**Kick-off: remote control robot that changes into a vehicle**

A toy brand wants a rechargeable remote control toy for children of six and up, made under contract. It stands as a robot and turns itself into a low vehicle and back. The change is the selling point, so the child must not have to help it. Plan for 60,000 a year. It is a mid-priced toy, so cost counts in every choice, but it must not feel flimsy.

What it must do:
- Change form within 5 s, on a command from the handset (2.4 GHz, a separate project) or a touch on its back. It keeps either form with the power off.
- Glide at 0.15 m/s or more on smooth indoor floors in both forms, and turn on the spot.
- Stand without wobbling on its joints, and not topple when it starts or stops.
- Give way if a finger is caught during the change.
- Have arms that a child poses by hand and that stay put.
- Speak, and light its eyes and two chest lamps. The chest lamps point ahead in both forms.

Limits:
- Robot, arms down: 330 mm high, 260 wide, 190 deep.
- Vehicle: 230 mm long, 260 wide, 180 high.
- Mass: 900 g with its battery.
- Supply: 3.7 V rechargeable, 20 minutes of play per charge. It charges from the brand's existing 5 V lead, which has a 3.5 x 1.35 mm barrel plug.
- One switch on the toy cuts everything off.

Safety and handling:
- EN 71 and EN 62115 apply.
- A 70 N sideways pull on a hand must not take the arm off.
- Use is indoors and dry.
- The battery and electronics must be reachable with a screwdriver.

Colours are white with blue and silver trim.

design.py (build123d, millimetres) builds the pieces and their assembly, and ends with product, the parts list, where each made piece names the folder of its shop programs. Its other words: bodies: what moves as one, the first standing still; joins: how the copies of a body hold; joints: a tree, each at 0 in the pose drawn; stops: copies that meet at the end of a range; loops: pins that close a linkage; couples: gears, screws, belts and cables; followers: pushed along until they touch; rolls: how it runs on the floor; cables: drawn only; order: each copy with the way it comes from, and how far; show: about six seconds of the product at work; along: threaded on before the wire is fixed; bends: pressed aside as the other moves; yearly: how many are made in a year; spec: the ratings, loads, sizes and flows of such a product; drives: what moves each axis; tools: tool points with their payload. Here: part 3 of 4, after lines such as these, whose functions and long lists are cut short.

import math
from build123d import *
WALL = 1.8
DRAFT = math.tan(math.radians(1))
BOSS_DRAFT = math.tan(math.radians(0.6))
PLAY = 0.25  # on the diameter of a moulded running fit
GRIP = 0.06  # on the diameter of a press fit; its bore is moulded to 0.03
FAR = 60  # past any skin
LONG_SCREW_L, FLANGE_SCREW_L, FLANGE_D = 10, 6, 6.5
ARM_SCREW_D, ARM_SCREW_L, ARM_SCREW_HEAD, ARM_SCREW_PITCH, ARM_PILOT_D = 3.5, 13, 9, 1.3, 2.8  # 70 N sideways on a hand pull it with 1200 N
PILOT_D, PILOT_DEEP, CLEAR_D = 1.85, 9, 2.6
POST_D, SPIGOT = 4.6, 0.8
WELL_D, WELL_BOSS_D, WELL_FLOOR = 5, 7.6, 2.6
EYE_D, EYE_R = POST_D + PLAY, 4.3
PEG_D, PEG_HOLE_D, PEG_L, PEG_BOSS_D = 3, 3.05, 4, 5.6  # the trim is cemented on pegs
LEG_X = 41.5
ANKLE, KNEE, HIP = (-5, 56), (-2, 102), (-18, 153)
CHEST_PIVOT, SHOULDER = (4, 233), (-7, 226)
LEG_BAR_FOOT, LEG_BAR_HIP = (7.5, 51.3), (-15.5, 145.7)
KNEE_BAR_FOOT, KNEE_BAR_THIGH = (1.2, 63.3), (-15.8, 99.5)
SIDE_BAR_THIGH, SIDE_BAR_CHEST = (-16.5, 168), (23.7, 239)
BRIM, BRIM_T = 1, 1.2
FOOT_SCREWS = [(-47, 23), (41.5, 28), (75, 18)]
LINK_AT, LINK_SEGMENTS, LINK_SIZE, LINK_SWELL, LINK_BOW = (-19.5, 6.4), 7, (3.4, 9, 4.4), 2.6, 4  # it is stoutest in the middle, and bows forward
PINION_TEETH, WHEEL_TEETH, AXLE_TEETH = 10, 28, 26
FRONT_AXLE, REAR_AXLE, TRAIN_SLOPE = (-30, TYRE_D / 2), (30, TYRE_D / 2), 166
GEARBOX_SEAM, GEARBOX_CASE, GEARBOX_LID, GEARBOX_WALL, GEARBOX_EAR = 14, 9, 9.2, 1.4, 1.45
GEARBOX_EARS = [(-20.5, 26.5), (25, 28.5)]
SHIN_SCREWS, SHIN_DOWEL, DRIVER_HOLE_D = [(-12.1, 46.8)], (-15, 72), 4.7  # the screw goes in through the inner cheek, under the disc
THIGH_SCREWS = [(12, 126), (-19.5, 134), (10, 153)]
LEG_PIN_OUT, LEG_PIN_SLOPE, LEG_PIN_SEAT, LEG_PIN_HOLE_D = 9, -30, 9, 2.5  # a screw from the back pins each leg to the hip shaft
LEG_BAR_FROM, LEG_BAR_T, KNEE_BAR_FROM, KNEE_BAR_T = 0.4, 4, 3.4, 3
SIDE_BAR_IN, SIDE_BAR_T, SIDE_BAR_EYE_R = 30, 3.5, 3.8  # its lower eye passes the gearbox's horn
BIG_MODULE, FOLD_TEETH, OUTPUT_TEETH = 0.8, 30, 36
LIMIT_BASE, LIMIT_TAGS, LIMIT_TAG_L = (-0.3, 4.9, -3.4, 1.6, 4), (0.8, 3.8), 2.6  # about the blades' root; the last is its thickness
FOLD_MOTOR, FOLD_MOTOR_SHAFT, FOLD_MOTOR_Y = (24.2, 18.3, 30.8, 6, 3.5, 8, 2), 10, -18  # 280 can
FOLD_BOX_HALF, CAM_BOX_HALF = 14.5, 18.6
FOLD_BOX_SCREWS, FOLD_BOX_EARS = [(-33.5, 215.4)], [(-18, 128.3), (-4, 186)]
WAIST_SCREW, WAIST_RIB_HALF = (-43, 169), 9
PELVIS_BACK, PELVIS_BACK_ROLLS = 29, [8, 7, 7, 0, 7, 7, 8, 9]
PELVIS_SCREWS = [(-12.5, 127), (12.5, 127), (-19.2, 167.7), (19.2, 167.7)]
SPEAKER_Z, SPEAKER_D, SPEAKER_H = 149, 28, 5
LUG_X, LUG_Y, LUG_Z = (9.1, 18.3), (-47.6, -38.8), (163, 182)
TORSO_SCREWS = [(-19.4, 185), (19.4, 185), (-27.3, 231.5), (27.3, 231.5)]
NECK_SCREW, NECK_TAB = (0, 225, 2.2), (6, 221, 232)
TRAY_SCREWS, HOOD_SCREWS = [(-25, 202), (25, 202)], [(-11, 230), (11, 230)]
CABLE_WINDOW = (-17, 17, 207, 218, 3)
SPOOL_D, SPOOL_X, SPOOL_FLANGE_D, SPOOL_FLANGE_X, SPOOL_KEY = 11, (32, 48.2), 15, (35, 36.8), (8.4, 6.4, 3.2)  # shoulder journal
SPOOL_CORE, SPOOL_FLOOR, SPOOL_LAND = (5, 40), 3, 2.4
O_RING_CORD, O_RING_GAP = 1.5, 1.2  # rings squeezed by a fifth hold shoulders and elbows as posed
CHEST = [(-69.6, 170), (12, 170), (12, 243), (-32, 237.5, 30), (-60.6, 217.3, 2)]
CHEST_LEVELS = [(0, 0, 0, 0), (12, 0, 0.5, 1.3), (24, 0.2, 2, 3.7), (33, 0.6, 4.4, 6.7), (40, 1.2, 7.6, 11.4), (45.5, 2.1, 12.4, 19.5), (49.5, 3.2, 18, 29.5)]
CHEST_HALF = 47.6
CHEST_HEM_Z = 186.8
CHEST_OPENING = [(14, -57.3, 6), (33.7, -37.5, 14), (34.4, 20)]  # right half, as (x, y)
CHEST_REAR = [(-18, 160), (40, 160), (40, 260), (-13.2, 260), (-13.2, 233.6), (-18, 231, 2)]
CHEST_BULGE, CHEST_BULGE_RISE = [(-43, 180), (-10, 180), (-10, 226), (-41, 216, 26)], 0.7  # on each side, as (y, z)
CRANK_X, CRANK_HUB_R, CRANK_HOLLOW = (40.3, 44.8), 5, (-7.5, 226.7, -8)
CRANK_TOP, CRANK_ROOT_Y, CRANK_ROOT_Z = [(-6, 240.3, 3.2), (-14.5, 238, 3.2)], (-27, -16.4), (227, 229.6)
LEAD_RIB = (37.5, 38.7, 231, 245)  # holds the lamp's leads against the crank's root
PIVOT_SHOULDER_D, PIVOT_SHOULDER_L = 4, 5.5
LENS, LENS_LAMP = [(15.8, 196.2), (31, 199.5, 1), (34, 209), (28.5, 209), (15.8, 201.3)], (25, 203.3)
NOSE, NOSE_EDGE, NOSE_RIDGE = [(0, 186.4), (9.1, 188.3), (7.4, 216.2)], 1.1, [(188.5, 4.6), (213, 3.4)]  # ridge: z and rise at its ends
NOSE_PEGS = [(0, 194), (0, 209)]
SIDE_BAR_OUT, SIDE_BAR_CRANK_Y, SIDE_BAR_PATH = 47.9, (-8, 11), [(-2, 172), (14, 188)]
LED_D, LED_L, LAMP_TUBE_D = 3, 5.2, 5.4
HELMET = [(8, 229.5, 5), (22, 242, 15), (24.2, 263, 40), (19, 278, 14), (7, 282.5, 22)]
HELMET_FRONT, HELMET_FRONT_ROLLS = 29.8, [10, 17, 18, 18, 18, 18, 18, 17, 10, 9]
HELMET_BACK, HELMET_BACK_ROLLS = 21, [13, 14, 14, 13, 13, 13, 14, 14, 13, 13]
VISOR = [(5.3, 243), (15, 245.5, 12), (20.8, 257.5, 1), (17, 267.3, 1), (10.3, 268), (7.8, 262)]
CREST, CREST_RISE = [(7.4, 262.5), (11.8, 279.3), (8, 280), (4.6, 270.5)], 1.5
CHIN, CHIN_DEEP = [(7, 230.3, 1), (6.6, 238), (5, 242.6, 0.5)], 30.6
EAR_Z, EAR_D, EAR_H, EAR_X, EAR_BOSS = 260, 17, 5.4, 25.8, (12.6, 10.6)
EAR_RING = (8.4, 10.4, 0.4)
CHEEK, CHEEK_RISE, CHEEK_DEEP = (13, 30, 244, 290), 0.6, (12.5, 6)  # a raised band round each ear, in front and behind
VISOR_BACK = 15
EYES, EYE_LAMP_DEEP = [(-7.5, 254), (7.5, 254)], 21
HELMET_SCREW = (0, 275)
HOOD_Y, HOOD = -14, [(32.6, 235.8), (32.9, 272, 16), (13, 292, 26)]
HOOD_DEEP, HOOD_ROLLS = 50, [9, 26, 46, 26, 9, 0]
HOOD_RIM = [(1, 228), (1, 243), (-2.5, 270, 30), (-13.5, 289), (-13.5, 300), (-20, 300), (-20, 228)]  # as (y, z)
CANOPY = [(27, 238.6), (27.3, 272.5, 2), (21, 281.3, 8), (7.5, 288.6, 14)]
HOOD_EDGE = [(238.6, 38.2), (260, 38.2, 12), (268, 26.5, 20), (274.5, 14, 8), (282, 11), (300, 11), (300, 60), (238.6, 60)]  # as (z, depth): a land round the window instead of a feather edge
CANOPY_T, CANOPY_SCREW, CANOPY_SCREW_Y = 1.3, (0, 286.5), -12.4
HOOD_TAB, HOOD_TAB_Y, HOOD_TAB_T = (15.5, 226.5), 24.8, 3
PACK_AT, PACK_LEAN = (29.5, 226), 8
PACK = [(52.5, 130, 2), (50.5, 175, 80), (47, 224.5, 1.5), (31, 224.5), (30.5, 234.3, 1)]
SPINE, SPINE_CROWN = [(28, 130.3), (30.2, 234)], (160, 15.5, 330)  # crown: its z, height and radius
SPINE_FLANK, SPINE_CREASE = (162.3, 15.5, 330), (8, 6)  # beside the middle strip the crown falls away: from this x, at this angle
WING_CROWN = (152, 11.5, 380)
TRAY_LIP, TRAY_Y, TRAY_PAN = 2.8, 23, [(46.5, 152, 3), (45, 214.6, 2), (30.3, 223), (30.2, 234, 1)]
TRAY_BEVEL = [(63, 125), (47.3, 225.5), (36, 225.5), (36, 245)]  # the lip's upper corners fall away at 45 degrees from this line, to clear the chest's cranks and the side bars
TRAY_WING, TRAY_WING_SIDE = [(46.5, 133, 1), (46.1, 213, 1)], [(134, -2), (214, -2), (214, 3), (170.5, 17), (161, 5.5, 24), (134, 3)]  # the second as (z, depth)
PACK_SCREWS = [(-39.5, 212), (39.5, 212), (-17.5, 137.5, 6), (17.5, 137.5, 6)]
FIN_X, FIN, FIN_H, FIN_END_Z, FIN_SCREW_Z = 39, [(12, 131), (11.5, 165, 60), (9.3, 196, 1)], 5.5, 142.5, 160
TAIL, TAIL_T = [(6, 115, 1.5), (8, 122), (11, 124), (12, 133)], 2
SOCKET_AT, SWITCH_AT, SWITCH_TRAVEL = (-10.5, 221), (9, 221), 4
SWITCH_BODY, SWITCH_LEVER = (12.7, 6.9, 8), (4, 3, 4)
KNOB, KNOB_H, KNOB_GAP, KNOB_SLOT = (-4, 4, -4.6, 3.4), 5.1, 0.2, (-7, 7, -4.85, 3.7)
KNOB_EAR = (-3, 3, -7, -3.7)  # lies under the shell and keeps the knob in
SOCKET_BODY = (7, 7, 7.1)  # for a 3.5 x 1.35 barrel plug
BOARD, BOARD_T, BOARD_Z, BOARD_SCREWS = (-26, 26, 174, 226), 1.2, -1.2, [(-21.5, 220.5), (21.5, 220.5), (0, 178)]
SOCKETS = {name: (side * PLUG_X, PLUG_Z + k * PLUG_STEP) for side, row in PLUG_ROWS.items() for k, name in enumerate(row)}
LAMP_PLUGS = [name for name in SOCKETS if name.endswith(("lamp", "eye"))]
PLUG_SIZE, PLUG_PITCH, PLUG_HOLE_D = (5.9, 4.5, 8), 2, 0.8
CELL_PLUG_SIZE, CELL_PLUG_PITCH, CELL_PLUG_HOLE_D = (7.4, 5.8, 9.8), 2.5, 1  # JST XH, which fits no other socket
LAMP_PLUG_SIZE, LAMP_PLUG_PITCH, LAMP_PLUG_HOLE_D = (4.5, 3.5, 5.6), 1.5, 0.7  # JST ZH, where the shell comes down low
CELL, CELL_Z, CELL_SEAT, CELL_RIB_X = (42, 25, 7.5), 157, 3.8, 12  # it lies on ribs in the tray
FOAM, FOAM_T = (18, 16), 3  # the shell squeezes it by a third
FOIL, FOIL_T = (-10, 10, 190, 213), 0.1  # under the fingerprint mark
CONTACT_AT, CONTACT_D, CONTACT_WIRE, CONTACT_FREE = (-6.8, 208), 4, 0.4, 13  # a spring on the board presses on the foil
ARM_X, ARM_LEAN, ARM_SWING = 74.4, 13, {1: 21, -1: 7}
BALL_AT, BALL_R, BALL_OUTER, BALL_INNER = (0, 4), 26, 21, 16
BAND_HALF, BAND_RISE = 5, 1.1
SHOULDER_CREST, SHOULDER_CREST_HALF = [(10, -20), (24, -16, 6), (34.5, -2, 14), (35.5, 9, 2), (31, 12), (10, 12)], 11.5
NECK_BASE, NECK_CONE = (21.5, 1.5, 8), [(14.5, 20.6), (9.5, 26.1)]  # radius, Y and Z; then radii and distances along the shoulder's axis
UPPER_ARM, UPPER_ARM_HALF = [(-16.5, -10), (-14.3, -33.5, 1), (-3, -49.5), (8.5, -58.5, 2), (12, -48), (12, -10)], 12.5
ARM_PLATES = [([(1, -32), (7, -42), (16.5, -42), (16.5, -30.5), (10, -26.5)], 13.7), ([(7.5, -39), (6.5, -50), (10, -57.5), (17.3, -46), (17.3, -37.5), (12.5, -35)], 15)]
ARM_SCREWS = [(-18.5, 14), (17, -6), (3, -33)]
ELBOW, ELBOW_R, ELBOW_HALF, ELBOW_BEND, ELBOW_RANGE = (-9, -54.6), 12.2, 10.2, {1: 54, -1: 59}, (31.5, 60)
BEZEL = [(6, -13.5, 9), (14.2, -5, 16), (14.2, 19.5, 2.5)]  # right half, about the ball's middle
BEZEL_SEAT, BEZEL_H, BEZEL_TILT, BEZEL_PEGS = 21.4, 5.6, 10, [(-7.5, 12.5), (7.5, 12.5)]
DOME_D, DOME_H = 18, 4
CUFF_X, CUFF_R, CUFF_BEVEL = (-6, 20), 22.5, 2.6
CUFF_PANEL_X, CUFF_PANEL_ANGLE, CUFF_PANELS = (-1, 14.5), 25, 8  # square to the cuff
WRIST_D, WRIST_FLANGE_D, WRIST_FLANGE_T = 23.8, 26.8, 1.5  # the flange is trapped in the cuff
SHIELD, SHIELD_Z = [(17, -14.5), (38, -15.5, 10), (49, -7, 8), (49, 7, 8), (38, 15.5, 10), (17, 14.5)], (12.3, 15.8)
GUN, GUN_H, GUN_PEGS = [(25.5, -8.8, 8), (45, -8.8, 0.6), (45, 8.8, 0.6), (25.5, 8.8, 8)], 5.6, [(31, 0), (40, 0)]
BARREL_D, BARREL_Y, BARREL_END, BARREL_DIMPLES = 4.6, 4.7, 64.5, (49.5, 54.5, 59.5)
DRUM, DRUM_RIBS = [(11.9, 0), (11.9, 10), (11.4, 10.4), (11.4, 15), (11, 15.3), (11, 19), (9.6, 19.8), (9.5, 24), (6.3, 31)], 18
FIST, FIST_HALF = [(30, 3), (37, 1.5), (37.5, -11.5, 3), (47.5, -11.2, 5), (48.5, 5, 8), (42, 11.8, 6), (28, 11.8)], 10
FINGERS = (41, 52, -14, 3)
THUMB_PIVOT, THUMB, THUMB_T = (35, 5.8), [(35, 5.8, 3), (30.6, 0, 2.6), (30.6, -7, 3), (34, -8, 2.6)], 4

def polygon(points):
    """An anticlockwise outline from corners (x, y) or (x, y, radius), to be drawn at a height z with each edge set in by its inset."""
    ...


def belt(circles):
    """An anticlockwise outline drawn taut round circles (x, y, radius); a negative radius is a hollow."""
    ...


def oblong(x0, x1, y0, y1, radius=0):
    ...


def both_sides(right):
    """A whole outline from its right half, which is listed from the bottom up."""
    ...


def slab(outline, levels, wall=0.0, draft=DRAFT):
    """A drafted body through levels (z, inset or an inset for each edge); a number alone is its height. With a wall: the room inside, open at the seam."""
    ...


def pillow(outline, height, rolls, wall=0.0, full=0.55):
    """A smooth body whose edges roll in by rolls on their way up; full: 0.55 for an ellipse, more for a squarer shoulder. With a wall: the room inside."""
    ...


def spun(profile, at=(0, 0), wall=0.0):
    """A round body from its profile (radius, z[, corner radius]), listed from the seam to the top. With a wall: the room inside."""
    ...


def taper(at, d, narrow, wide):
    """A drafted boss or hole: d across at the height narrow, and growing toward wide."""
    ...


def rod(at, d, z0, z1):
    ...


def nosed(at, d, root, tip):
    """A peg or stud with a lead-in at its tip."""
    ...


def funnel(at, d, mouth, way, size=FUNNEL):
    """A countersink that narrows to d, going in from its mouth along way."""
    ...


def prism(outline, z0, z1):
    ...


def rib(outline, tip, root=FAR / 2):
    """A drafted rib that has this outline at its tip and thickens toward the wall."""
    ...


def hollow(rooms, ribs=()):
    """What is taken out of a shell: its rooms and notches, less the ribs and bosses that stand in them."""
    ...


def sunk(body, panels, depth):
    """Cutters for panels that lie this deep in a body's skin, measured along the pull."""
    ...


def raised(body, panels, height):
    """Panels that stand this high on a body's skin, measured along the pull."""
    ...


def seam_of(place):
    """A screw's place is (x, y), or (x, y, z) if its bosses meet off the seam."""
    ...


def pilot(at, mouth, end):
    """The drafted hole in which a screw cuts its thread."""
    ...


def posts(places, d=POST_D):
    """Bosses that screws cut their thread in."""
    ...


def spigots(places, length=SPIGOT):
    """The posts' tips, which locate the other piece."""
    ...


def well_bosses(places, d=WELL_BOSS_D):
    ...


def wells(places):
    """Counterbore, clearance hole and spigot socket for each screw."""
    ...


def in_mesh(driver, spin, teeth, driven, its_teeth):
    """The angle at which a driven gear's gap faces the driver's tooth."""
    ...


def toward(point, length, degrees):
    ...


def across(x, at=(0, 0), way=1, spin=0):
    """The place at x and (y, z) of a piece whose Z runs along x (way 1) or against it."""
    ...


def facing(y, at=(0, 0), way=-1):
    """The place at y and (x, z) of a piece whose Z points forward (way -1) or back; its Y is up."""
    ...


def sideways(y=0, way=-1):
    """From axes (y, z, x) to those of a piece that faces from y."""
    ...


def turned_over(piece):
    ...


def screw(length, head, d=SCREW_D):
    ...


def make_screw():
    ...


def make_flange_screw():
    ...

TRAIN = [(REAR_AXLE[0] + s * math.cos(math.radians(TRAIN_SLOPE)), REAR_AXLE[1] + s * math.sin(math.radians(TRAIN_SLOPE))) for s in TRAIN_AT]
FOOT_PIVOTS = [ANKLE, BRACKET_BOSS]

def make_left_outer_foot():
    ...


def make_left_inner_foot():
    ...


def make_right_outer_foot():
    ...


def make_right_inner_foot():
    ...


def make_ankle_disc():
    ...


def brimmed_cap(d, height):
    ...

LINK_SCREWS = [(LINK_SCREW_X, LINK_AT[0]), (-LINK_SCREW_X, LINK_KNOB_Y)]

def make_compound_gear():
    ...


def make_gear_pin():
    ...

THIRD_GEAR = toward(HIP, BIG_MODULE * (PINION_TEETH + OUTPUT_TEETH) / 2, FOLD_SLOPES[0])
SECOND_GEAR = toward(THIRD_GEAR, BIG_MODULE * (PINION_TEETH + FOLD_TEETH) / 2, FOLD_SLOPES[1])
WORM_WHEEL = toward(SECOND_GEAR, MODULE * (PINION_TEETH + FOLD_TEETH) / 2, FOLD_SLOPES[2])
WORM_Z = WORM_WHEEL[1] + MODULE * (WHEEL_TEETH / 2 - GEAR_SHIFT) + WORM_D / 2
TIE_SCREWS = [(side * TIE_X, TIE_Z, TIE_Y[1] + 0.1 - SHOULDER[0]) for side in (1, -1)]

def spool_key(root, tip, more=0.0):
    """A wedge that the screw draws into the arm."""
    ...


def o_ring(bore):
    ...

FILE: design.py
def chest_skin(wall=0.0):
    rows = [(-x, *rest) for x, *rest in CHEST_LEVELS[:0:-1]] + CHEST_LEVELS
    sections = []
    for before, row, after in zip(rows[:1] + rows, rows, rows[1:] + rows[-1:]):
        insets = [row[k] + wall * math.hypot(1, (after[k] - before[k]) / (after[0] - before[0])) for k in (1, 2, 3)]
        sections.append(polygon(CHEST)([wall, wall, *insets], row[0]))
    return (sideways() * Solid.make_loft(sections)) & slab(oblong(-CHEST_HALF, CHEST_HALF, 150, 260), [(-15, 0), (90, 0)], wall, BOSS_DRAFT)


def chest_notches():
    """The hem, the opening for collar and hood, and the rear edge."""
    hem = slab(polygon([(-55, 150), (55, 150), (55, CHEST_HEM_Z + 16), (0, CHEST_HEM_Z + 11), (-55, CHEST_HEM_Z + 16)]), [(-14, 0), (75, [0, 0, 11, 11, 0])])
    opening = facing(0).inverse() * prism(polygon(both_sides(CHEST_OPENING)), 213, 260)
    corners = [prism(oblong(*sorted((side * (CRANK_X[1] - 1), side * FAR)), 220, 260), 0, -CRANK_ROOT_Y[1]) for side in (1, -1)]
    return [hem, opening, sideways() * prism(polygon(CHEST_REAR), -FAR, FAR), *corners]


def between_cranks():
    """What lies inward of the left crank's drafted face."""
    return Plane((-20, 0, CRANK_X[0]), z_dir=(BOSS_DRAFT, 0, -1)) * rod((0, 0), 600, 0, 5)


def crank():
    inner, outer = CRANK_X
    arm = slab(belt([(-16, 233, 2.4), CRANK_HOLLOW, (*CHEST_PIVOT, CRANK_HUB_R), (*SIDE_BAR_CHEST, 4), *CRANK_TOP]), [(inner - 1, 0), (outer, 0)])
    arm -= between_cranks()
    seat = SIDE_BAR_OUT + SIDE_BAR_T + 0.3 - PIVOT_SHOULDER_L
    holes = [rod(SIDE_BAR_CHEST, PIVOT_SHOULDER_D + 0.05, seat, FAR), pilot(SIDE_BAR_CHEST, seat, inner - 1), rod(CHEST_PIVOT, PIVOT_SHOULDER_D + PLAY, 30, FAR)]
    return arm + taper(SIDE_BAR_CHEST, 7.4, SIDE_BAR_OUT - 0.3, outer - 1) - holes


def crank_root(side):
    """Blends the crank into the plate's top."""
    front, rear = (-y for y in CRANK_ROOT_Y)
    top, (low, nose) = CRANK_TOP[-1][1] + CRANK_TOP[-1][2] - 0.7, CRANK_ROOT_Z
    return slab(oblong(*sorted(side * x for x in (CRANK_X[0] - 0.1, CRANK_X[1] + 0.05)), low, top), [(rear, 0), (front, [0.2, 0, top - nose, 0])], draft=BOSS_DRAFT)


def chest_bulges():
    bulge = sideways() * slab(polygon(CHEST_BULGE), [(CHEST_HALF - 1.2, 0), (CHEST_HALF + 1, 4)])
    bulge &= slab(oblong(0, CHEST_HALF + CHEST_BULGE_RISE, 150, 260), [(-15, 0), (90, 0)], draft=BOSS_DRAFT)
    return [bulge, bulge.mirror(Plane.YZ)]


def lens_outline(side, less=0.0):
    points = LENS if side > 0 else [(-x, *rest) for x, *rest in LENS[::-1]]
    return lambda insets, z: polygon(points)([insets[0] + less], z)


def make_chest_plate():
    ribs = [taper(p, PEG_BOSS_D, 59.5 - (p[1] - NOSE_PEGS[0][1]) / 6, 70) for p in NOSE_PEGS]
    ribs += [rib(oblong(*sorted((side * (CRANK_X[0] - 0.1), side * FAR)), CRANK_ROOT_Z[0], 245), -CRANK_ROOT_Y[1], 40) for side in (1, -1)]  # under the cranks' roots
    ribs += [rib(oblong(*sorted(side * x for x in LEAD_RIB[:2]), *LEAD_RIB[2:]), 19.5, 40) for side in (1, -1)]
    with BuildPart() as plate:
        add([chest_skin(), *chest_bulges()])
        add(hollow([chest_skin(WALL)], ribs), mode=Mode.SUBTRACT)
        add(chest_notches(), mode=Mode.SUBTRACT)
        add([sideways() * crank(), sideways() * turned_over(crank()), crank_root(1), crank_root(-1)])
        add([prism(lens_outline(side), 45, 75) for side in (1, -1)] + [rod(p, PEG_HOLE_D, 50, 75) for p in NOSE_PEGS], mode=Mode.SUBTRACT)
    return plate.part


def lamp_tube(at, mouth, root):
    return taper(at, LAMP_TUBE_D, mouth, root) - taper(at, LED_D + 0.04, mouth + LED_L - 0.8, mouth - 1)


LENS_LAMP_DEEP = 51


def chest_lens():
    with BuildPart() as lens:
        add(chest_skin(WALL) & prism(lens_outline(1, -1.4), 45, 75))
        add(chest_skin() & prism(lens_outline(1, 0.1), 45, 75))
        add(hollow([chest_skin(WALL + 1.2)], [lamp_tube(LENS_LAMP, LENS_LAMP_DEEP, 70)]), mode=Mode.SUBTRACT)
    return lens.part


def make_left_lens():
    return chest_lens()


def make_right_lens():
    return mirror(chest_lens(), Plane.YZ)


def make_lamp():
    with BuildPart() as lamp:
        add(spun([(1.9, -1), (1.9, 0), (LED_D / 2, 0), (LED_D / 2, LED_L - 1, 1.4)]))
        with Locations((-1.27, 0, -3), (1.27, 0, -3)):
            Box(0.5, 0.5, 4)
    return lamp.part


def chest_front(z):
    """How far forward the chest plate's flat middle lies at this height."""
    return -CHEST[0][0] - (CHEST[-1][0] - CHEST[0][0]) * (z - CHEST[0][1]) / (CHEST[-1][1] - CHEST[0][1])

def make_nose():
    """A faceted wedge with a ridge, on a low skirt."""
    corner = lambda x, z, rise: (x, z, chest_front(z) + rise)
    base, edge = ([corner(x, z, rise) for x, z in both_sides(NOSE)] for rise in (0.05, NOSE_EDGE))
    low, high = (corner(0, *end) for end in NOSE_RIDGE)
    facets = [base, (edge[1], high, low), (edge[4], low, high)] + [(edge[k - 1], edge[k], apex) for k, apex in enumerate((low, low, high, high, high))]
    with BuildPart() as nose:
        add(Solid(Shell([Face(Wire.make_polygon(points)) for points in facets + [(base[k - 1], base[k], edge[k], edge[k - 1]) for k in range(len(base))]])))
        add([nosed(p, PEG_D, chest_front(p[1]) + 0.5, chest_front(p[1]) - PEG_L) for p in NOSE_PEGS])
    return nose.part


def make_pivot_screw():
    with BuildPart() as piece:
        add(Pos(0, 0, -PIVOT_SHOULDER_L) * screw(FLANGE_SCREW_L, [(PIVOT_SHOULDER_D / 2, 0), (PIVOT_SHOULDER_D / 2, PIVOT_SHOULDER_L), (3, PIVOT_SHOULDER_L), (3, PIVOT_SHOULDER_L + 1), (2, PIVOT_SHOULDER_L + 1.7)]))
    return piece.part


def side_bar_sheet(low, high):
    """The cranked layer that the bar is cut from, between two depths of its thickness."""
    start, end = SIDE_BAR_CRANK_Y
    line = lambda rise, shift: [(-30, SIDE_BAR_IN + rise), (start - shift, SIDE_BAR_IN + rise), (end - shift, SIDE_BAR_OUT + rise), (40, SIDE_BAR_OUT + rise)]
    return Plane.XZ * prism(polygon(line(low, max(low, 0) / 4) + line(high, high / 4)[::-1]), -260, -150)


def side_bar():
    (low_y, low_z), (knee_y, knee_z) = SIDE_BAR_PATH
    edge = [(*SIDE_BAR_THIGH, SIDE_BAR_EYE_R), (low_y + 0.5, low_z + 1.5, 6.5), (knee_y - 2, knee_z + 1, 7), (*SIDE_BAR_CHEST, EYE_R), (knee_y - 9, knee_z + 3, -4), (low_y - 7, low_z + 5.8, -6)]
    with BuildPart() as bar:
        add(slab(belt(edge), [(SIDE_BAR_IN - 1, 0), (FAR, 0)], draft=BOSS_DRAFT))
        add(side_bar_sheet(0, SIDE_BAR_T), mode=Mode.INTERSECT)
        add([rod(SIDE_BAR_THIGH, EYE_D, 20, FAR), rod(SIDE_BAR_CHEST, PIVOT_SHOULDER_D + PLAY, 20, FAR)], mode=Mode.SUBTRACT)
    return bar.part


def make_left_side_bar():
    return side_bar()


def make_right_side_bar():
    return turned_over(side_bar())


def helmet_skin(front, wall=0.0):
    deep, rolls = (HELMET_FRONT, HELMET_FRONT_ROLLS) if front else (HELMET_BACK, HELMET_BACK_ROLLS)
    root, tip = EAR_BOSS
    ear = spun([(root + 1, 14), (root, 21), (tip, EAR_X - 0.2), (4, EAR_X + 0.2)], wall=wall) & Solid.make_box(FAR, FAR, FAR, Plane((-FAR / 2, -1 if wall > 0 else 0, 0)))
    ears = Plane((0, EAR_Z, 0), x_dir=(0, 1, 0), z_dir=(1, 0, 0)) * ear
    return [pillow(polygon(both_sides(HELMET)), deep, rolls, wall, 0.62), ears, ears.mirror(Plane.YZ)]


def helmet_notches(front):
    ears = [Plane.YZ * rod((EAR_Z, 0), EAR_D + 0.2, side * (EAR_X - 2.4), side * (EAR_X + 1)) for side in (1, -1)]
    return ears if front else ears + [slab(oblong(-11.5, -6.8, 226, 236), [(-1, 0), (3, 0)])]  # way for the lamps' leads


def helmet_half(front):
    half, low, high = NECK_TAB
    ear_back = EAR_X - WALL - BRIM_T - 0.4
    ribs = [rib(oblong(side * (ear_back - 0.7) - 0.6, side * (ear_back - 0.7) + 0.6, EAR_Z - 2, EAR_Z + 2), 0) for side in (1, -1)] + (posts if front else well_bosses)([HELMET_SCREW])
    with BuildPart() as shell:
        add(helmet_skin(front))
        add(prism(oblong(-half, half, low, high, 2), 0, NECK_SCREW[2]))
        cheek = helmet_skin(front, -CHEEK_RISE)[0] & slab(oblong(*CHEEK), CHEEK_DEEP[not front])
        add([cheek, cheek.mirror(Plane.YZ)])
        if front:
            add(raised(helmet_skin(True)[0], [polygon(both_sides(CREST))], CREST_RISE) + [slab(polygon(both_sides(CHIN)), [(8, 0), (CHIN_DEEP - 4, 0), (CHIN_DEEP, [0.8, 0.5, 0.3, 0.5, 0.8, 4])])])
        add(hollow(helmet_skin(front, WALL) + helmet_notches(front), ribs), mode=Mode.SUBTRACT)
        add(spigots([HELMET_SCREW]) if front else wells([HELMET_SCREW]), mode=Mode.ADD if front else Mode.SUBTRACT)
        add(rod(NECK_SCREW, POST_D + 0.1, -1, 4), mode=Mode.SUBTRACT)
        if front:
            add(visor_window(), mode=Mode.SUBTRACT)
    return shell.part


def visor_window(less=0.0, start=-1):
    return slab(polygon(both_sides(VISOR)), [(start, less), (HELMET_FRONT + 3, less)], draft=BOSS_DRAFT)


def make_helmet_front():
    return helmet_half(True)


def make_helmet_back():
    return helmet_half(False)


def make_visor():
    """A pane flush in the window; behind it a flange and a socket for each eye."""
    with BuildPart() as visor:
        add(helmet_skin(True)[0] & visor_window(0.28, VISOR_BACK))
        add(helmet_skin(True, WALL + 0.05)[0] & slab(oblong(-13, 13, 241, 270.5, 6), [(8, 0), (FAR, 0)]))
        add(hollow([helmet_skin(True, WALL + 1.2)[0] & (visor_window(1.5, 5) + slab(oblong(-13.3, 13.3, 238, 274), [(5, 0), (FAR, 0)]))], [lamp_tube(p, EYE_LAMP_DEEP, FAR) for p in EYES]), mode=Mode.SUBTRACT)
    return visor.part


def make_ear():
    inner, outer, deep = EAR_RING
    with BuildPart() as ear:
        add(brimmed_cap(EAR_D, EAR_H))
        with BuildSketch(Plane.XY.offset(EAR_H)):
            Circle(outer / 2)
            Circle(inner / 2, mode=Mode.SUBTRACT)
        extrude(amount=-deep, mode=Mode.SUBTRACT)
    return ear.part


def hood_skin(wall=0.0, lower=0.0):
    return pillow(polygon(both_sides([(HOOD[0][0], HOOD[0][1] - lower), *HOOD[1:]])), HOOD_DEEP, HOOD_ROLLS, wall, 0.42)


def hood_rim(back=0.0):
    """All that lies in front of the hood's rim."""
    return sideways(HOOD_Y - back, 1) * prism(polygon(HOOD_RIM), -FAR, FAR)


def hood_notches():
    return [hood_rim(), slab(oblong(-23, 23, 230, 239.4), [(-1, 0), (25, 0), (HOOD_TAB_Y - HOOD_Y, [0, 7, 0, 7])])]


def canopy_window(less=0.0):
    return slab(polygon(both_sides(CANOPY)), [(6, less), (HOOD_DEEP + 3, less)], draft=BOSS_DRAFT)


def hood_boss(more=0.0):
    return belt([(*CANOPY_SCREW, POST_D / 2 + more), (0, CANOPY_SCREW[1] + 8, POST_D / 2 + more)])


HOOD_BOSS_DEEP = CANOPY_SCREW_Y - HOOD_Y + WALL


def make_hood():
    half, low = HOOD_TAB
    tab = HOOD_TAB_Y - HOOD_Y
    with BuildPart() as hood:
        add(hood_skin())
        add(prism(oblong(-half, half, low, HOOD[0][1] + 2, 2), tab, tab + HOOD_TAB_T))
        add(hollow([hood_skin(WALL), canopy_window(), Plane.YZ * prism(polygon(HOOD_EDGE), -FAR, FAR), *hood_notches()], [rib(hood_boss(), HOOD_BOSS_DEEP)]), mode=Mode.SUBTRACT)
        add([pilot(CANOPY_SCREW, HOOD_BOSS_DEEP, HOOD_BOSS_DEEP + 7), *(rod(p, CLEAR_D, 0, FAR) for p in HOOD_SCREWS)], mode=Mode.SUBTRACT)
    return hood.part


def make_canopy():
    """A pane flush in the hood's window, on a lining; a sleeve goes over the hood's boss."""
    with BuildPart() as canopy:
        add(hood_skin() & canopy_window(0.12))
        add(hood_skin(WALL + 0.1, 8))
        add(slab(oblong(-40, 40, CANOPY[0][1] + 0.3, 300), [(HOOD_BOSS_DEEP - WALL, 0), (FAR, 0)], draft=BOSS_DRAFT), mode=Mode.INTERSECT)
        add(hollow([hood_skin(WALL + 0.1 + CANOPY_T, 12), hood_rim(1.5)], [rib(hood_boss(1.4), HOOD_BOSS_DEEP - WALL)]), mode=Mode.SUBTRACT)
        add([rib(hood_boss(0.15), HOOD_BOSS_DEEP), rod(CANOPY_SCREW, CLEAR_D, 0, HOOD_BOSS_DEEP + 1)], mode=Mode.SUBTRACT)
    return canopy.part


PACK_PLACE = Pos(0, *PACK_AT) * Rot(PACK_LEAN, 0, 0) * facing(0, (0, -PACK_AT[1]), 1)
TRAY_PLACE = PACK_PLACE * Rot(0, 180, 0)


def crown(shape, less=0.0):
    """A large cylinder across the back, whose top is the shell's face."""
    z, height, radius = shape
    return Plane.YZ * Solid.make_cylinder(radius - less, 2 * FAR, Plane((z, height - radius, -FAR)))


def shell_skin(wall=0.0):
    wings = slab(polygon(both_sides(PACK)), 20, wall) & crown(WING_CROWN, wall)
    spine = slab(polygon(both_sides(SPINE)), [(0, 0), (3, 0), (20, [4, 0, 4, 0])], wall) & crown(SPINE_CROWN, wall)
    flank = Pos(SPINE_CREASE[0], 0, SPINE_FLANK[1]) * Rot(0, SPINE_CREASE[1], 0) * Pos(0, 0, -SPINE_FLANK[1]) * crown(SPINE_FLANK, wall)
    return [wings, spine & flank & flank.mirror(Plane.YZ)]


def shell_notches():
    return [slab(oblong(-TAIL[-1][0] - 0.2, TAIL[-1][0] + 0.2, 125, 135), [(-1, 0), (TAIL_T + 0.1, 0)])]


FIN_SEAT = WING_CROWN[1] + 1.8


def make_back_shell():
    fins = [(side * FIN_X, FIN_SCREW_Z) for side in (1, -1)]
    slope = math.asin((SOCKET_AT[1] - SPINE_CROWN[0]) / SPINE_CROWN[2])
    mouth = Pos(*SOCKET_AT, SPINE_CROWN[1] - SPINE_CROWN[2] * (1 - math.cos(slope))) * Rot(-math.degrees(slope), 0, 0) * funnel((0, 0), 6.2, 0.3, -1, 1.4)
    with BuildPart() as shell:
        add(shell_skin())
        add(hollow(shell_skin(WALL) + shell_notches(), [*well_bosses(PACK_SCREWS), *(taper(p, POST_D, 3, FAR) for p in fins)]), mode=Mode.SUBTRACT)
        add(wells(PACK_SCREWS) + [pilot(p, WING_CROWN[1], 4) for p in fins], mode=Mode.SUBTRACT)
        add([rod((x, z), PEG_D + 0.1, 0, FAR) for x, _ in fins for z in (FIN_SCREW_Z + 20,)], mode=Mode.SUBTRACT)
        add([rod(SOCKET_AT, 6, 0, FAR), mouth, Pos(*SWITCH_AT) * prism(oblong(*KNOB_SLOT), 0, FAR)], mode=Mode.SUBTRACT)
    return shell.part


def tray_skin(wall=0.0):
    pan = slab(polygon(both_sides(TRAY_PAN)), [(0, 0), (6, [0, 0, 0, 0, 0, 0, 0, 5]), (16, [12, 0, 0, 0, 0, 0, 12, 22])], wall)
    floor = TRAY_PLACE.inverse() * Solid.make_box(200, 100, 200, Plane((-100, TRAY_Y + wall, 100)))
    wings = slab(polygon(both_sides(TRAY_WING)), 20, wall) & Plane.YZ * Solid.extrude(Face(polygon(TRAY_WING_SIDE)([wall], -FAR)), (0, 0, 2 * FAR))
    lip = slab(polygon(both_sides(PACK)), TRAY_LIP, wall) & slab(polygon(both_sides(TRAY_BEVEL)), [(0, 0), (5, 5)], wall)
    return [lip, pan & floor, wings & floor]


def cell_cradle():
    """Three ribs from the tray's floor; their ends stand up round the cell."""
    x, z, top = CELL[0] / 2 + 0.3, CELL[1] / 2 + 0.3, -CELL_SEAT - 4.5
    outlines = [oblong(side * CELL_RIB_X - 0.65, side * CELL_RIB_X + 0.65, CELL_Z - z - 2, CELL_Z + z + 2) for side in (1, -1)] + [oblong(-x - 2, x + 2, CELL_Z - 0.65, CELL_Z + 0.65)]
    bed = slab(oblong(-x, x, CELL_Z - z, CELL_Z + z), [(-CELL_SEAT, 0), (top - 1, 0)], draft=-DRAFT)
    return [(rib(outline, top) & (Part() + tray_skin(WALL / 2) + rod((0, CELL_Z), 2 * FAR, top, 0))) - bed for outline in outlines]


def tray_notches():
    return [TRAY_PLACE.inverse() * facing(HOOD_TAB_Y + 6) * slab(oblong(-HOOD_TAB[0] - 0.5, HOOD_TAB[0] + 0.5, 228, 240), 6)]


def on_tray(at, y=TRAY_Y + WALL / 2):
    """The tray's own X and Y of a place (x, z) in its floor."""
    return tuple((TRAY_PLACE.inverse() * Pos(at[0], y, at[1])).position)[:2]


def make_back_tray():
    joints = [(x, z, -seam_of((x, z, *rest))) for x, z, *rest in PACK_SCREWS]
    stands = [(-x, z, -BOARD_Z) for x, z in BOARD_SCREWS]
    x0, x1, z0, z1, radius = CABLE_WINDOW
    with BuildPart() as tray:
        add(tray_skin())
        add(hollow(tray_skin(WALL) + tray_notches(), posts(joints[:2]) + posts(stands)), mode=Mode.SUBTRACT)
        add([taper(p, POST_D + 0.6, p[2], TRAY_LIP - 1) - pilot(p, p[2] - 1, 0.5) for p in joints[2:]] + spigots(joints))
        add([nosed((0, TAIL[-1][1] + 2.5), PEG_D, TRAY_LIP - 1, -TAIL_T), *cell_cradle()])
        add([rod(p, PILOT_D - 0.15, 2, FAR) for p in stands[:2]], mode=Mode.SUBTRACT)  # these two pilots go through the floor
        add([rod(on_tray(p), CLEAR_D + 0.5, 2, FAR) for p in TRAY_SCREWS + HOOD_SCREWS] + [prism(oblong(x0, x1, on_tray((0, z0))[1], on_tray((0, z1))[1], radius), 2, FAR)], mode=Mode.SUBTRACT)
    return tray.part


def make_tail():
    with BuildPart() as tail:
        add(prism(polygon(both_sides(TAIL + [(4, TAIL[-1][1] + 5.5, 2)])), 0, TAIL_T))
        add(rod((0, TAIL[-1][1] + 2.5), PEG_D + 0.1, 0, TAIL_T), mode=Mode.SUBTRACT)
    return tail.part


def fin_skin(wall=0.0):
    strip = slab(polygon(both_sides(FIN)), [(0, 0), (8, 0), (20, [7, 7, 6, 7, 7, 2])], wall) & crown(WING_CROWN, wall - FIN_H)
    end = slab(oblong(-FIN[0][0] - 0.8, FIN[0][0] + 0.8, FIN[0][1] - 0.4, FIN_END_Z), [(0, 0), (12, 0), (20, [4, 5, 0, 5])], wall) & crown(WING_CROWN, wall - FIN_H - 1.5)
    return [strip, end]


def make_fin():
    with BuildPart() as fin:
        add(fin_skin())
        add(hollow(fin_skin(1.4), [taper((0, FIN_SCREW_Z), WELL_BOSS_D, 5, FAR), taper((0, FIN_SCREW_Z + 20), PEG_D + 1.4, 5, FAR)]), mode=Mode.SUBTRACT)
        add(crown(WING_CROWN), mode=Mode.SUBTRACT)
        add(nosed((0, FIN_SCREW_Z + 20), PEG_D, WING_CROWN[1], WING_CROWN[1] - 3.5))
        add([rod((0, FIN_SCREW_Z), CLEAR_D, 5, FAR), taper((0, FIN_SCREW_Z), WELL_D, FIN_SEAT, FAR)], mode=Mode.SUBTRACT)
    return fin.part


def plug_size(name):
    return CELL_PLUG_SIZE if name == "cell" else LAMP_PLUG_SIZE if name in LAMP_PLUGS else PLUG_SIZE


def plug_pitch(name):
    return CELL_PLUG_PITCH if name == "cell" else LAMP_PLUG_PITCH if name in LAMP_PLUGS else PLUG_PITCH


def plug_hole(name):
    return CELL_PLUG_HOLE_D if name == "cell" else LAMP_PLUG_HOLE_D if name in LAMP_PLUGS else PLUG_HOLE_D


def board_holes():
    """The drilled holes of the parts that are drawn as pieces: (x, y, d)."""
    plugs = [(x + side * plug_pitch(name) / 2, y, plug_hole(name)) for name, (x, y) in SOCKETS.items() for side in (-1, 1)] + [(*CONTACT_AT, 0.8)]
    return plugs + [(SWITCH_AT[0] + x, SWITCH_AT[1], 1.6) for x in (-4.7, 0, 4.7)] + [(SOCKET_AT[0] + x, SOCKET_AT[1], 1.6) for x in (-2, 2)]


def make_board():
    with BuildPart() as board:
        add(prism(oblong(*BOARD, 2), 0, BOARD_T))
        add([rod(p, CLEAR_D + 0.1, 0, BOARD_T) for p in BOARD_SCREWS] + [rod(p, p[2], 0, BOARD_T) for p in board_holes()], mode=Mode.SUBTRACT)
    return board.part


def soldered(size, pins, pin):
    with BuildPart() as part:
        Box(*size, align=(Align.CENTER, Align.CENTER, Align.MIN))
        with Locations(*[(x, 0, 0) for x in pins]):
            Box(*pin, 2.8, align=(Align.CENTER, Align.CENTER, Align.MAX))
    return part.part


def keyed_plug(size, pitch):
    with BuildPart() as plug:
        add(soldered(size, (-pitch / 2, pitch / 2), (0.5, 0.5)))
        with Locations((0, size[1] / 2, size[2])):
            Box(1, 1, 6, mode=Mode.SUBTRACT)  # key
    return plug.part


def make_plug():
    return keyed_plug(PLUG_SIZE, PLUG_PITCH)


def make_cell_plug():
    return keyed_plug(CELL_PLUG_SIZE, CELL_PLUG_PITCH)


def make_lamp_plug():
    return keyed_plug(LAMP_PLUG_SIZE, LAMP_PLUG_PITCH)


def make_touch_spring():
    """Pressed from its free length to about 10; its tail is soldered in the board."""
    with BuildPart() as spring:
        Cylinder(CONTACT_D / 2, CONTACT_FREE, align=(Align.CENTER, Align.CENTER, Align.MIN))
        add(rod((0, 0), CONTACT_D - 2 * CONTACT_WIRE, CONTACT_WIRE, FAR), mode=Mode.SUBTRACT)
        add(Pos(-CONTACT_AT[0], -CONTACT_AT[1], -BOARD_Z - BOARD_T) * crown(SPINE_CROWN, WALL + FOIL_T), mode=Mode.INTERSECT)
        add(rod((0, 0), CONTACT_WIRE, -2.5, 0))
    return spring.part


def make_power_switch():
    with BuildPart() as switch:
        add(soldered(SWITCH_BODY, (-4.7, 0, 4.7), (1.2, 0.4)))
        with Locations((0, 0, SWITCH_BODY[2])):
            Box(SWITCH_LEVER[0] + SWITCH_TRAVEL, SWITCH_LEVER[1] + 0.2, 2, mode=Mode.SUBTRACT)
    return switch.part


def make_power_lever():
    with BuildPart() as lever:
        with Locations((0, 0, -0.95)):
            Box(*SWITCH_LEVER[:2], SWITCH_LEVER[2] + 0.95, align=(Align.CENTER, Align.CENTER, Align.MIN))
    return lever.part


def make_knob():
    long, wide, high = SWITCH_LEVER
    with BuildPart() as knob:
        add([slab(oblong(*KNOB, 0.8), [(0, 0), (KNOB_H - 0.6, 0), (KNOB_H, 0.6)]), prism(oblong(*KNOB_EAR), -0.9, 0.4)])
        Box(long - GRIP, wide - GRIP, 2 * (high - KNOB_GAP), mode=Mode.SUBTRACT)
    return knob.part


def make_charge_socket():
    with BuildPart() as socket:
        add(soldered(SOCKET_BODY, (-2, 2), (0.3, 1.3)))
        add(rod((0, 0), 3.9, 0.6, SOCKET_BODY[2]) - rod((0, 0), 1.3, 0, SOCKET_BODY[2] - 1), mode=Mode.SUBTRACT)
    return socket.part


def make_cell():
    with BuildPart() as cell:
        Box(*CELL, align=(Align.CENTER, Align.CENTER, Align.MIN))
        fillet(cell.edges().filter_by(Axis.X), 1.5)
    return cell.part


def make_cell_pad():
    with BuildPart() as pad:
        Box(*FOAM, FOAM_T, align=(Align.CENTER, Align.CENTER, Align.MIN))
    return pad.part


def make_touch_foil():
    with BuildPart() as foil:
        add(prism(oblong(*FOIL, 4), 0, FAR))
        add(crown(SPINE_CROWN, WALL), mode=Mode.INTERSECT)
        add(crown(SPINE_CROWN, WALL + FOIL_T), mode=Mode.SUBTRACT)
    return foil.part


def arm_place(side):
    """The arm's own axes; on the right they are those of the mirrored pieces."""
    return Pos(0, *SHOULDER) * Rot(ARM_SWING[side], 0, 0) * Pos(side * ARM_X, 0, 0) * Rot(0, -side * ARM_LEAN, 0) * across(0)


def cuff_place(side):
    """X runs down the forearm and Z outward."""
    return arm_place(side) * Pos(*ELBOW) * Rot(0, 0, -90 - ELBOW_BEND[side]) * Rot(90 - side * 90, 0, 0)


SPOOL_SEAT = NECK_CONE[-1][1] - SPOOL_KEY[2] - SPOOL_FLOOR
ELBOW_SEAM = ELBOW_HALF + O_RING_GAP  # the inner cuff's journal reaches through the arm and its friction ring
SHOULDER_AXIS = Rot(-ARM_LEAN, 0, 0)  # as it lies in the inner half


def ball(inner, wall=0.0):
    height = BALL_INNER if inner else BALL_OUTER
    return spun([(BALL_R, 0), (BALL_R - 0.4, height - 1.5, 11 if inner else 11.5), (6, height)], BALL_AT, wall)


def bezel_outline():
    return polygon(both_sides(BEZEL))


def shoulder_neck(wall):
    radius, y, z = NECK_BASE
    rings = [SHOULDER_AXIS * Pos(0, 0, along - wall * share) * Wire.make_circle(wide - wall * 0.8) for (wide, along), share in zip(NECK_CONE, (0.6, 1))]
    return Solid.make_loft([Pos(0, y, z - wall) * Wire.make_circle(radius - wall * 0.8), *rings], ruled=True)


def arm_skin(inner, wall=0.0):
    skin = [ball(inner, wall), slab(polygon(SHOULDER_CREST), [(0, 0), (SHOULDER_CREST_HALF - 3, 0), (SHOULDER_CREST_HALF, 2.5)], wall),
            slab(polygon(UPPER_ARM), [(0, 0), (UPPER_ARM_HALF - 2, 0), (UPPER_ARM_HALF, 2)], wall), slab(belt([(*ELBOW, ELBOW_R), (-2, -42, 8)]), ELBOW_HALF, wall)]
    return skin + [shoulder_neck(wall) if inner else slab(bezel_outline(), BEZEL_SEAT, wall)]


def arm_rooms(inner, wall):
    return arm_skin(inner, wall) + [slab(polygon(points), UPPER_ARM_HALF - 0.2 * k, wall) for k, (points, _) in enumerate(ARM_PLATES, 1)]


def shoulder_socket():
    """Takes the spool's key and screw."""
    end = NECK_CONE[-1][1]
    hole = (SHOULDER_AXIS * Pos(0, 0, SPOOL_SEAT + SPOOL_FLOOR / 2)).position
    return [SHOULDER_AXIS * spool_key(end + 0.1, end - SPOOL_KEY[2], 0.05), rod((hole.X, hole.Y), ARM_SCREW_D + 0.9, hole.Z - 2.4, hole.Z + 2.4)]


def arm_half(inner):
    band = ball(inner, -BAND_RISE) & slab(oblong(BALL_AT[0] - BAND_HALF, BALL_AT[0] + BAND_HALF, -40, 40), BEZEL_SEAT - 0.3)
    ribs = [taper(ELBOW, WELL_BOSS_D + 3.6, 0, FAR), *(well_bosses if inner else posts)(ARM_SCREWS)]
    ribs += [SHOULDER_AXIS * spun([(5.2, SPOOL_SEAT), (7.4, SPOOL_SEAT + 8)])] if inner else [taper(p, PEG_BOSS_D, BEZEL_SEAT - PEG_L, FAR) for p in BEZEL_PEGS]
    with BuildPart() as half:
        add([*arm_skin(inner), band, *(slab(polygon(points), [(0, 0), (height - 1, 0), (height, 1)]) for points, height in ARM_PLATES)])
        add(hollow(arm_rooms(inner, WALL), ribs), mode=Mode.SUBTRACT)
        add(taper(ELBOW, WELL_BOSS_D + PLAY + 0.24, 0, FAR) if inner else taper(ELBOW, WELL_BOSS_D + PLAY, ELBOW_HALF + 1, 0), mode=Mode.SUBTRACT)
        if inner:
            add(wells(ARM_SCREWS) + shoulder_socket(), mode=Mode.SUBTRACT)
        else:
            add(spigots(ARM_SCREWS))
            add([rod((0, -BEZEL_SEAT * math.tan(math.radians(ARM_LEAN))), ARM_SCREW_HEAD + 1.2, 10, FAR), *(rod(p, PEG_HOLE_D, 10, FAR) for p in BEZEL_PEGS)], mode=Mode.SUBTRACT)  # the first lets the driver reach the spool
    return half.part


def make_left_outer_arm():
    return arm_half(False)


def make_left_inner_arm():
    return turned_over(arm_half(True))


def make_right_outer_arm():
    return turned_over(arm_half(False))


def make_right_inner_arm():
    return arm_half(True)


BEZEL_FACE = Pos(*BALL_AT, BEZEL_H) * Rot(BEZEL_TILT, 0, 0)


def bezel_skin(wall=0.0):
    under = lambda drop: BEZEL_FACE * rod((0, 0), 2 * FAR, -FAR, -drop - wall)
    rim = slab(bezel_outline(), [(0, 0), (0.9, 0), (10, [5, 3, 1.5, 3, 5, 7])], wall) & under(1.3)
    return [rim, slab(bezel_outline(), [(0, [4.5, 4, 2.2, 4, 4.5, 6]), (10, [6, 5.5, 3, 5.5, 6, 7.5])], wall) & under(0)]


def make_bezel():
    with BuildPart() as bezel:
        add(bezel_skin())
        add(hollow(bezel_skin(1.4)[1:], [taper(p, 4.4, 0, FAR) for p in BEZEL_PEGS] + [taper(BALL_AT, PEG_BOSS_D, 1, FAR)]), mode=Mode.SUBTRACT)
        add([nosed(p, PEG_D, 0, -PEG_L) for p in BEZEL_PEGS])
        add(rod(BALL_AT, PEG_HOLE_D, 0, FAR), mode=Mode.SUBTRACT)
    return bezel.part


def make_shoulder_dome():
    with BuildPart() as dome:
        with BuildSketch(Plane.XZ):
            with BuildLine():
                Polyline((0, DOME_H), (0, 0), (DOME_D / 2, 0), (DOME_D / 2 - 0.3, 1))
                TangentArc((0, DOME_H), (DOME_D / 2 - 0.3, 1), tangent=(1, 0))
            make_face()
        revolve(axis=Axis.Z)
    with BuildPart() as piece:
        add([BEZEL_FACE * dome.part, nosed(BALL_AT, PEG_D, BEZEL_H + 1, BEZEL_H - PEG_L)])
    return piece.part


def cuff_skin(wall=0.0):
    back, front = CUFF_X
    profile = [(CUFF_R - CUFF_BEVEL - 2, back - 2), (CUFF_R, back + CUFF_BEVEL), (CUFF_R, front - CUFF_BEVEL), (CUFF_R - CUFF_BEVEL - 2, front + 2)]
    section = polygon([(0, back - 2), *profile, (0, front + 2)])([wall] * 5 + [0], 0)
    return Plane.YZ * Solid.revolve(Face(Plane.XZ * section), 360, Axis.Z) & slab(oblong(back - 0.1, front + 0.4, -30, 30), 30, wall)


def cuff_notches(inner):
    back, front = CUFF_X
    notches = [slab(oblong(back - 2, back + 3, -14.3, 14.3), [(-1, 0), (ELBOW_HALF + 0.4, 0)]), Plane.YZ * rod((0, 0), WRIST_D + 0.2, front - 3, front + 1)]
    return notches if inner else notches + [slab(oblong(front - 0.2, 52, -17, 17), [(-1, 0), (SHIELD_Z[0], 0)]), taper((0, 0), 12.4, ELBOW_SEAM, -1)]


def cuff_panels():
    """Eight sunk panels round the cuff."""
    spans = [[CUFF_R * math.cos(math.radians(360 * k / CUFF_PANELS + side * CUFF_PANEL_ANGLE / 2)) for side in (1, -1)] for k in range(1, CUFF_PANELS // 2)]
    flat = CUFF_R * math.cos(math.radians(CUFF_PANEL_ANGLE / 2))
    seam = [rib(oblong(*CUFF_PANEL_X, *sorted((side * flat, side * 30))), 0, 8) for side in (1, -1)]  # the two on the seam are flats
    return sunk(cuff_skin(), [oblong(*CUFF_PANEL_X, *span) for span in spans], 0.7) + seam


def cuff_half(inner):
    front = CUFF_X[1]
    screw_at = [(0, 0, -ELBOW_SEAM if inner else ELBOW_SEAM)]
    stop = front - WALL - WRIST_FLANGE_T
    dowels = [(12, side * (CUFF_R - 3.6)) for side in (1, -1)]
    seat = taper((0, 0), WELL_BOSS_D + 3.6, ELBOW_HALF if inner else ELBOW_SEAM, FAR)
    ribs = [seat if inner else seat - taper((0, 0), WELL_BOSS_D + 0.4, CUFF_R, ELBOW_HALF), *(well_bosses if inner else posts)(screw_at), *(taper(p, 4.4, 0, FAR) for p in dowels)]
    ribs += [rib(oblong(stop - 1.4, stop - 0.2, -30, 30), 0) - Plane.YZ * rod((0, 0), WRIST_D - 2, 0, front)]
    with BuildPart() as half:
        add(cuff_skin())
        add(cuff_panels(), mode=Mode.SUBTRACT)
        if inner:
            add(well_bosses(screw_at)[0] & rod((0, 0), FAR, -FAR, 1))
        else:
            add(slab(polygon(SHIELD), [(SHIELD_Z[0] - 0.5, 0), (SHIELD_Z[1] - 1.6, 0), (SHIELD_Z[1], [1.8] * 5 + [0])]))
        add(hollow([cuff_skin(WALL), *cuff_notches(inner)], ribs), mode=Mode.SUBTRACT)
        if inner:
            add(wells(screw_at) + [rod(p, 2.1, -1, 3) for p in dowels], mode=Mode.SUBTRACT)
        else:
            add(spigots(screw_at) + [nosed(p, 2, 0, -2.5) for p in dowels])
            add([rod(p, PEG_HOLE_D, 5, FAR) for p in GUN_PEGS], mode=Mode.SUBTRACT)
    return half.part


def make_outer_cuff():
    return cuff_half(False)


def make_inner_cuff():
    return turned_over(cuff_half(True))


def make_elbow_ring():
    return o_ring(8)


def make_barrels():
    rise = GUN_H / 2
    with BuildPart() as gun:
        add([prism(polygon(GUN), -rise, 0), slab(polygon(GUN), [(0, 0), (rise - 1.6, 0), (rise - 1, 1)]), slab(polygon(GUN), [(1, [2.4, 0.6, 2.4, 2.4]), (rise, [3, 0.7, 3, 3])])])
        add([Plane.YZ * spun([(BARREL_D / 2, 44), (BARREL_D / 2, BARREL_END, 1)], (side * BARREL_Y, 0)) for side in (1, -1)])
        add(hollow([slab(polygon(GUN), [(-rise - 1, 3), (rise - WALL, 3)])], [taper(p, 4, -rise, 5) for p in GUN_PEGS]), mode=Mode.SUBTRACT)
        add([nosed(p, PEG_D, -rise, -rise - 3.4) for p in GUN_PEGS])
        with Locations(*[(x, side * BARREL_Y, BARREL_D / 2 + 0.9) for x in BARREL_DIMPLES for side in (1, -1)]):
            Sphere(1.9, rotation=(90, 0, 0), mode=Mode.SUBTRACT)
    return gun.part


WRIST_X = CUFF_X[1] - WALL - WRIST_FLANGE_T


def make_drum():
    (wide, start), (narrow, end) = DRUM[-2:]
    with BuildPart() as drum:
        add([spun([(radius - z * DRAFT, z) for radius, z in DRUM]), rod((0, 0), WRIST_FLANGE_D, 0, WRIST_FLANGE_T)])
        flute = Plane.XZ * prism(polygon([(wide - 0.9, start + 0.5), (wide + 1, start + 0.5), (wide + 1, end + 1), (narrow - 1.1, end + 1)]), -1, 1)
        flute &= Plane.YZ * prism(polygon([(-0.45, start), (0.45, start), (0.6, end + 1), (-0.6, end + 1)]), 0, wide + 1)
        add([Rot(0, 0, 360 * k / DRUM_RIBS) * flute for k in range(DRUM_RIBS)], mode=Mode.SUBTRACT)
        add(spun([(10.1, -1), (9, 17), (7.5, 18.5), (7, start - 1), (narrow - 2.3, end - WALL)]), mode=Mode.SUBTRACT)
    return drum.part


def wrist_bore():
    return Plane.YZ * spun([(9.2, WRIST_X - 1), (8.6, WRIST_X + 5), (5.5, 29)])


def fist_room(wall):
    return slab(polygon(FIST), [(-FIST_HALF - 1, wall + 0.2), (FIST_HALF - wall, wall + 0.2)], draft=BOSS_DRAFT)

def make_fist():
    """Z is the hand's top; the fingers curl toward -Y."""
    with BuildPart() as fist:
        add([slab(polygon(FIST), [(0, 0), (FIST_HALF - 1, 0), (FIST_HALF, 1)]), slab(polygon(FIST), [(0, 0), (-FIST_HALF, 0)])])
        add(Plane.YZ * spun([(WRIST_D / 2, WRIST_X), (WRIST_D / 2, 23), (8.6, 28.5), (5, 31.3), (1, 32)]))
        wedge = Plane.XZ * prism(polygon([(WRIST_X, -14), (WRIST_X + WRIST_FLANGE_T - 0.25, -14), (WRIST_X + WRIST_FLANGE_T, 0), (WRIST_X + WRIST_FLANGE_T - 0.25, 14), (WRIST_X, 14)]), -14, 14)
        add(Plane.YZ * rod((0, 0), WRIST_FLANGE_D, 0, FAR) & wedge)
        add([fist_room(WALL), wrist_bore()], mode=Mode.SUBTRACT)
        add([prism(oblong(*FINGERS), z - 0.5, z + 0.5) - fist_room(0.4) for z in (-FIST_HALF / 2, 0, FIST_HALF / 2)], mode=Mode.SUBTRACT)  # between the fingers
        add(rod(THUMB_PIVOT, PEG_HOLE_D, 5, FAR), mode=Mode.SUBTRACT)
    return fist.part


def make_thumb():
    with BuildPart() as thumb:
        add(slab(belt(THUMB), [(0, 0), (THUMB_T - 1.4, 0), (THUMB_T - 0.6, 0.8)]))
        add(slab(belt([(*THUMB[2][:2], 2.6), (*THUMB[3][:2], 2.2)]), [(0, 0), (-3, 0)]))
        add(nosed(THUMB_PIVOT, PEG_D, 0, -3))
    return thumb.part


SIDES = {"Left": 1, "Right": -1}
BOTH = tuple(SIDES.values())


def in_leg(side, out, at=(0, 0), way=1, spin=0):
    """The place this far outward from a leg's middle, for a piece whose Z points outward (way 1) or inward."""
    return across(side * (LEG_X + out), at, side * way, spin)


def upright(side, out, at, way):
    """As in_leg, with the piece's Y up."""
    return in_leg(side, out, at, way, 90 - 90 * side * way)


def in_arm(side, out, at=(0, 0), way=1):
    return arm_place(side) * Pos(*at, side * out) * Rot(0, 90 - 90 * side * way, 0)


def phases(places, teeth, first=0):
    """The angles of a train of gears in mesh; teeth: (driver's, driven's) for each stage."""
    spins = [first]
    for driver, driven, (its, theirs) in zip(places, places[1:], teeth):
        spins.append(in_mesh(driver, spins[-1], its, driven, theirs))
    return spins


FOOT_STAGES = [(PINION_TEETH, WHEEL_TEETH)] * 3 + [(PINION_TEETH, AXLE_TEETH)]
FOLD_STAGES = [(PINION_TEETH, FOLD_TEETH)] * 2 + [(PINION_TEETH, OUTPUT_TEETH)]
FOOT_SPINS = phases([*TRAIN, REAR_AXLE], FOOT_STAGES)
FOLD_SPINS = phases([HIP, THIRD_GEAR, SECOND_GEAR, WORM_WHEEL], [stage[::-1] for stage in FOLD_STAGES[::-1]])
KNEE_BAR_SLOPE = math.degrees(math.atan2(KNEE_BAR_THIGH[1] - KNEE_BAR_FOOT[1], KNEE_BAR_THIGH[0] - KNEE_BAR_FOOT[0]))
LIMIT_X = CAM_BOX_HALF - WALL - LIMIT_BASE[4] / 2
MOTOR_FACE = GEARBOX_CASE - GEARBOX_SEAM
FOLD_MOTOR_PLACE = facing(FOLD_MOTOR_Y, (0, WORM_Z))
BOARD_TOP = PACK_PLACE * Pos(0, 0, BOARD_Z + BOARD_T)
SPEAKER_PLACE = facing(HIP[0] + PELVIS_BACK - WALL - 1, (0, SPEAKER_Z), 1)
FIST_PLACE = cuff_place(1) * Rot(90, 0, 0)

SCREWS = {
    "foot": [in_leg(side, -WELL_FLOOR, p, -1) for side in BOTH for p in FOOT_SCREWS + FOOT_PIVOTS],
    "shin": [in_leg(side, -WELL_FLOOR, p, -1) for side in BOTH for p in SHIN_SCREWS],
    "thigh": [in_leg(side, -WELL_FLOOR, p, -1) for side in BOTH for p in THIGH_SCREWS + [KNEE_BAR_THIGH]],
    "fold box": [across(-WELL_FLOOR, p, -1) for p in FOLD_BOX_SCREWS + FOLD_BOX_EARS],
    "pelvis": [facing(HIP[0] + WELL_FLOOR, p, 1) for p in PELVIS_SCREWS],
    "torso": [facing(SHOULDER[0] - WELL_FLOOR, p) for p in TORSO_SCREWS] + [facing(SHOULDER[0] + NECK_SCREW[2] + WELL_FLOOR, NECK_SCREW, 1)],
    "helmet": [facing(SHOULDER[0] + WELL_FLOOR, HELMET_SCREW, 1)],
    "canopy": [facing(CANOPY_SCREW_Y, CANOPY_SCREW)],
    "tie": [facing(SHOULDER[0] + p[2] + WALL, p, 1) for p in TIE_SCREWS],
    "tray": [facing(TRAY_Y + WALL, p, 1) for p in TRAY_SCREWS],
    "shell": [PACK_PLACE * Pos(*p[:2], seam_of(p) + WELL_FLOOR) for p in PACK_SCREWS],
    "fin": [PACK_PLACE * Pos(side * FIN_X, FIN_SCREW_Z, FIN_SEAT) for side in BOTH],
    "arm": [in_arm(side, -WELL_FLOOR, p, -1) for side in BOTH for p in ARM_SCREWS],
    "elbow": [cuff_place(side) * Pos(0, 0, ELBOW_SEAM - WELL_FLOOR) * Rot(180, 0, 0) for side in BOTH],
    "link": [Pos(*p, LINK_AT[1]) * Rot(180, 0, 0) for p in LINK_SCREWS],
}
LEG_PIN_WAY = Vector(0, *toward((0, 0), 1, LEG_PIN_SLOPE))
LONG_SCREWS = {
    "waist": [across(side * (LUG_X[0] + WALL + 0.05), WAIST_SCREW, side) for side in BOTH],
    "hood": [facing(HOOD_TAB_Y + HOOD_TAB_T, p, 1) for p in HOOD_SCREWS],
    "leg": [Plane((side * (LEG_X + LEG_PIN_OUT), *toward(HIP, LEG_PIN_SEAT, LEG_PIN_SLOPE)), x_dir=(1, 0, 0), z_dir=LEG_PIN_WAY).location for side in BOTH],
}
FLANGE_SCREWS = {
    "gearbox": [in_leg(side, GEARBOX_EAR - GEARBOX_SEAM, p) for side in BOTH for p in GEARBOX_EARS],
    "leg bar": [in_leg(side, -LEG_BAR_FROM - LEG_BAR_T - 0.3, LEG_BAR_FOOT, -1) for side in BOTH],
    "knee bar": [in_leg(side, KNEE_BAR_FROM + KNEE_BAR_T + 0.3, KNEE_BAR_FOOT) for side in BOTH],
    "thigh": [across(side * (SIDE_BAR_IN + SIDE_BAR_T + 0.3), SIDE_BAR_THIGH, side) for side in BOTH],
    "board": [BOARD_TOP * Pos(*p) for p in BOARD_SCREWS],
}

if __name__ == "__main__":
    screw_piece, flange_screw, gear, gear_pin = make_screw(), make_flange_screw(), make_compound_gear(), make_gear_pin()
    disc, lamp, plug = make_ankle_disc(), make_lamp(), make_plug()
    assembly = Compound(children=[
        across(LEG_X) * make_left_outer_foot(),  # Left outer foot-1
        across(LEG_X) * make_left_inner_foot(),  # Left inner foot-1
        across(-LEG_X) * make_right_outer_foot(),  # Right outer foot-1
        across(-LEG_X) * make_right_inner_foot(),  # Right inner foot-1
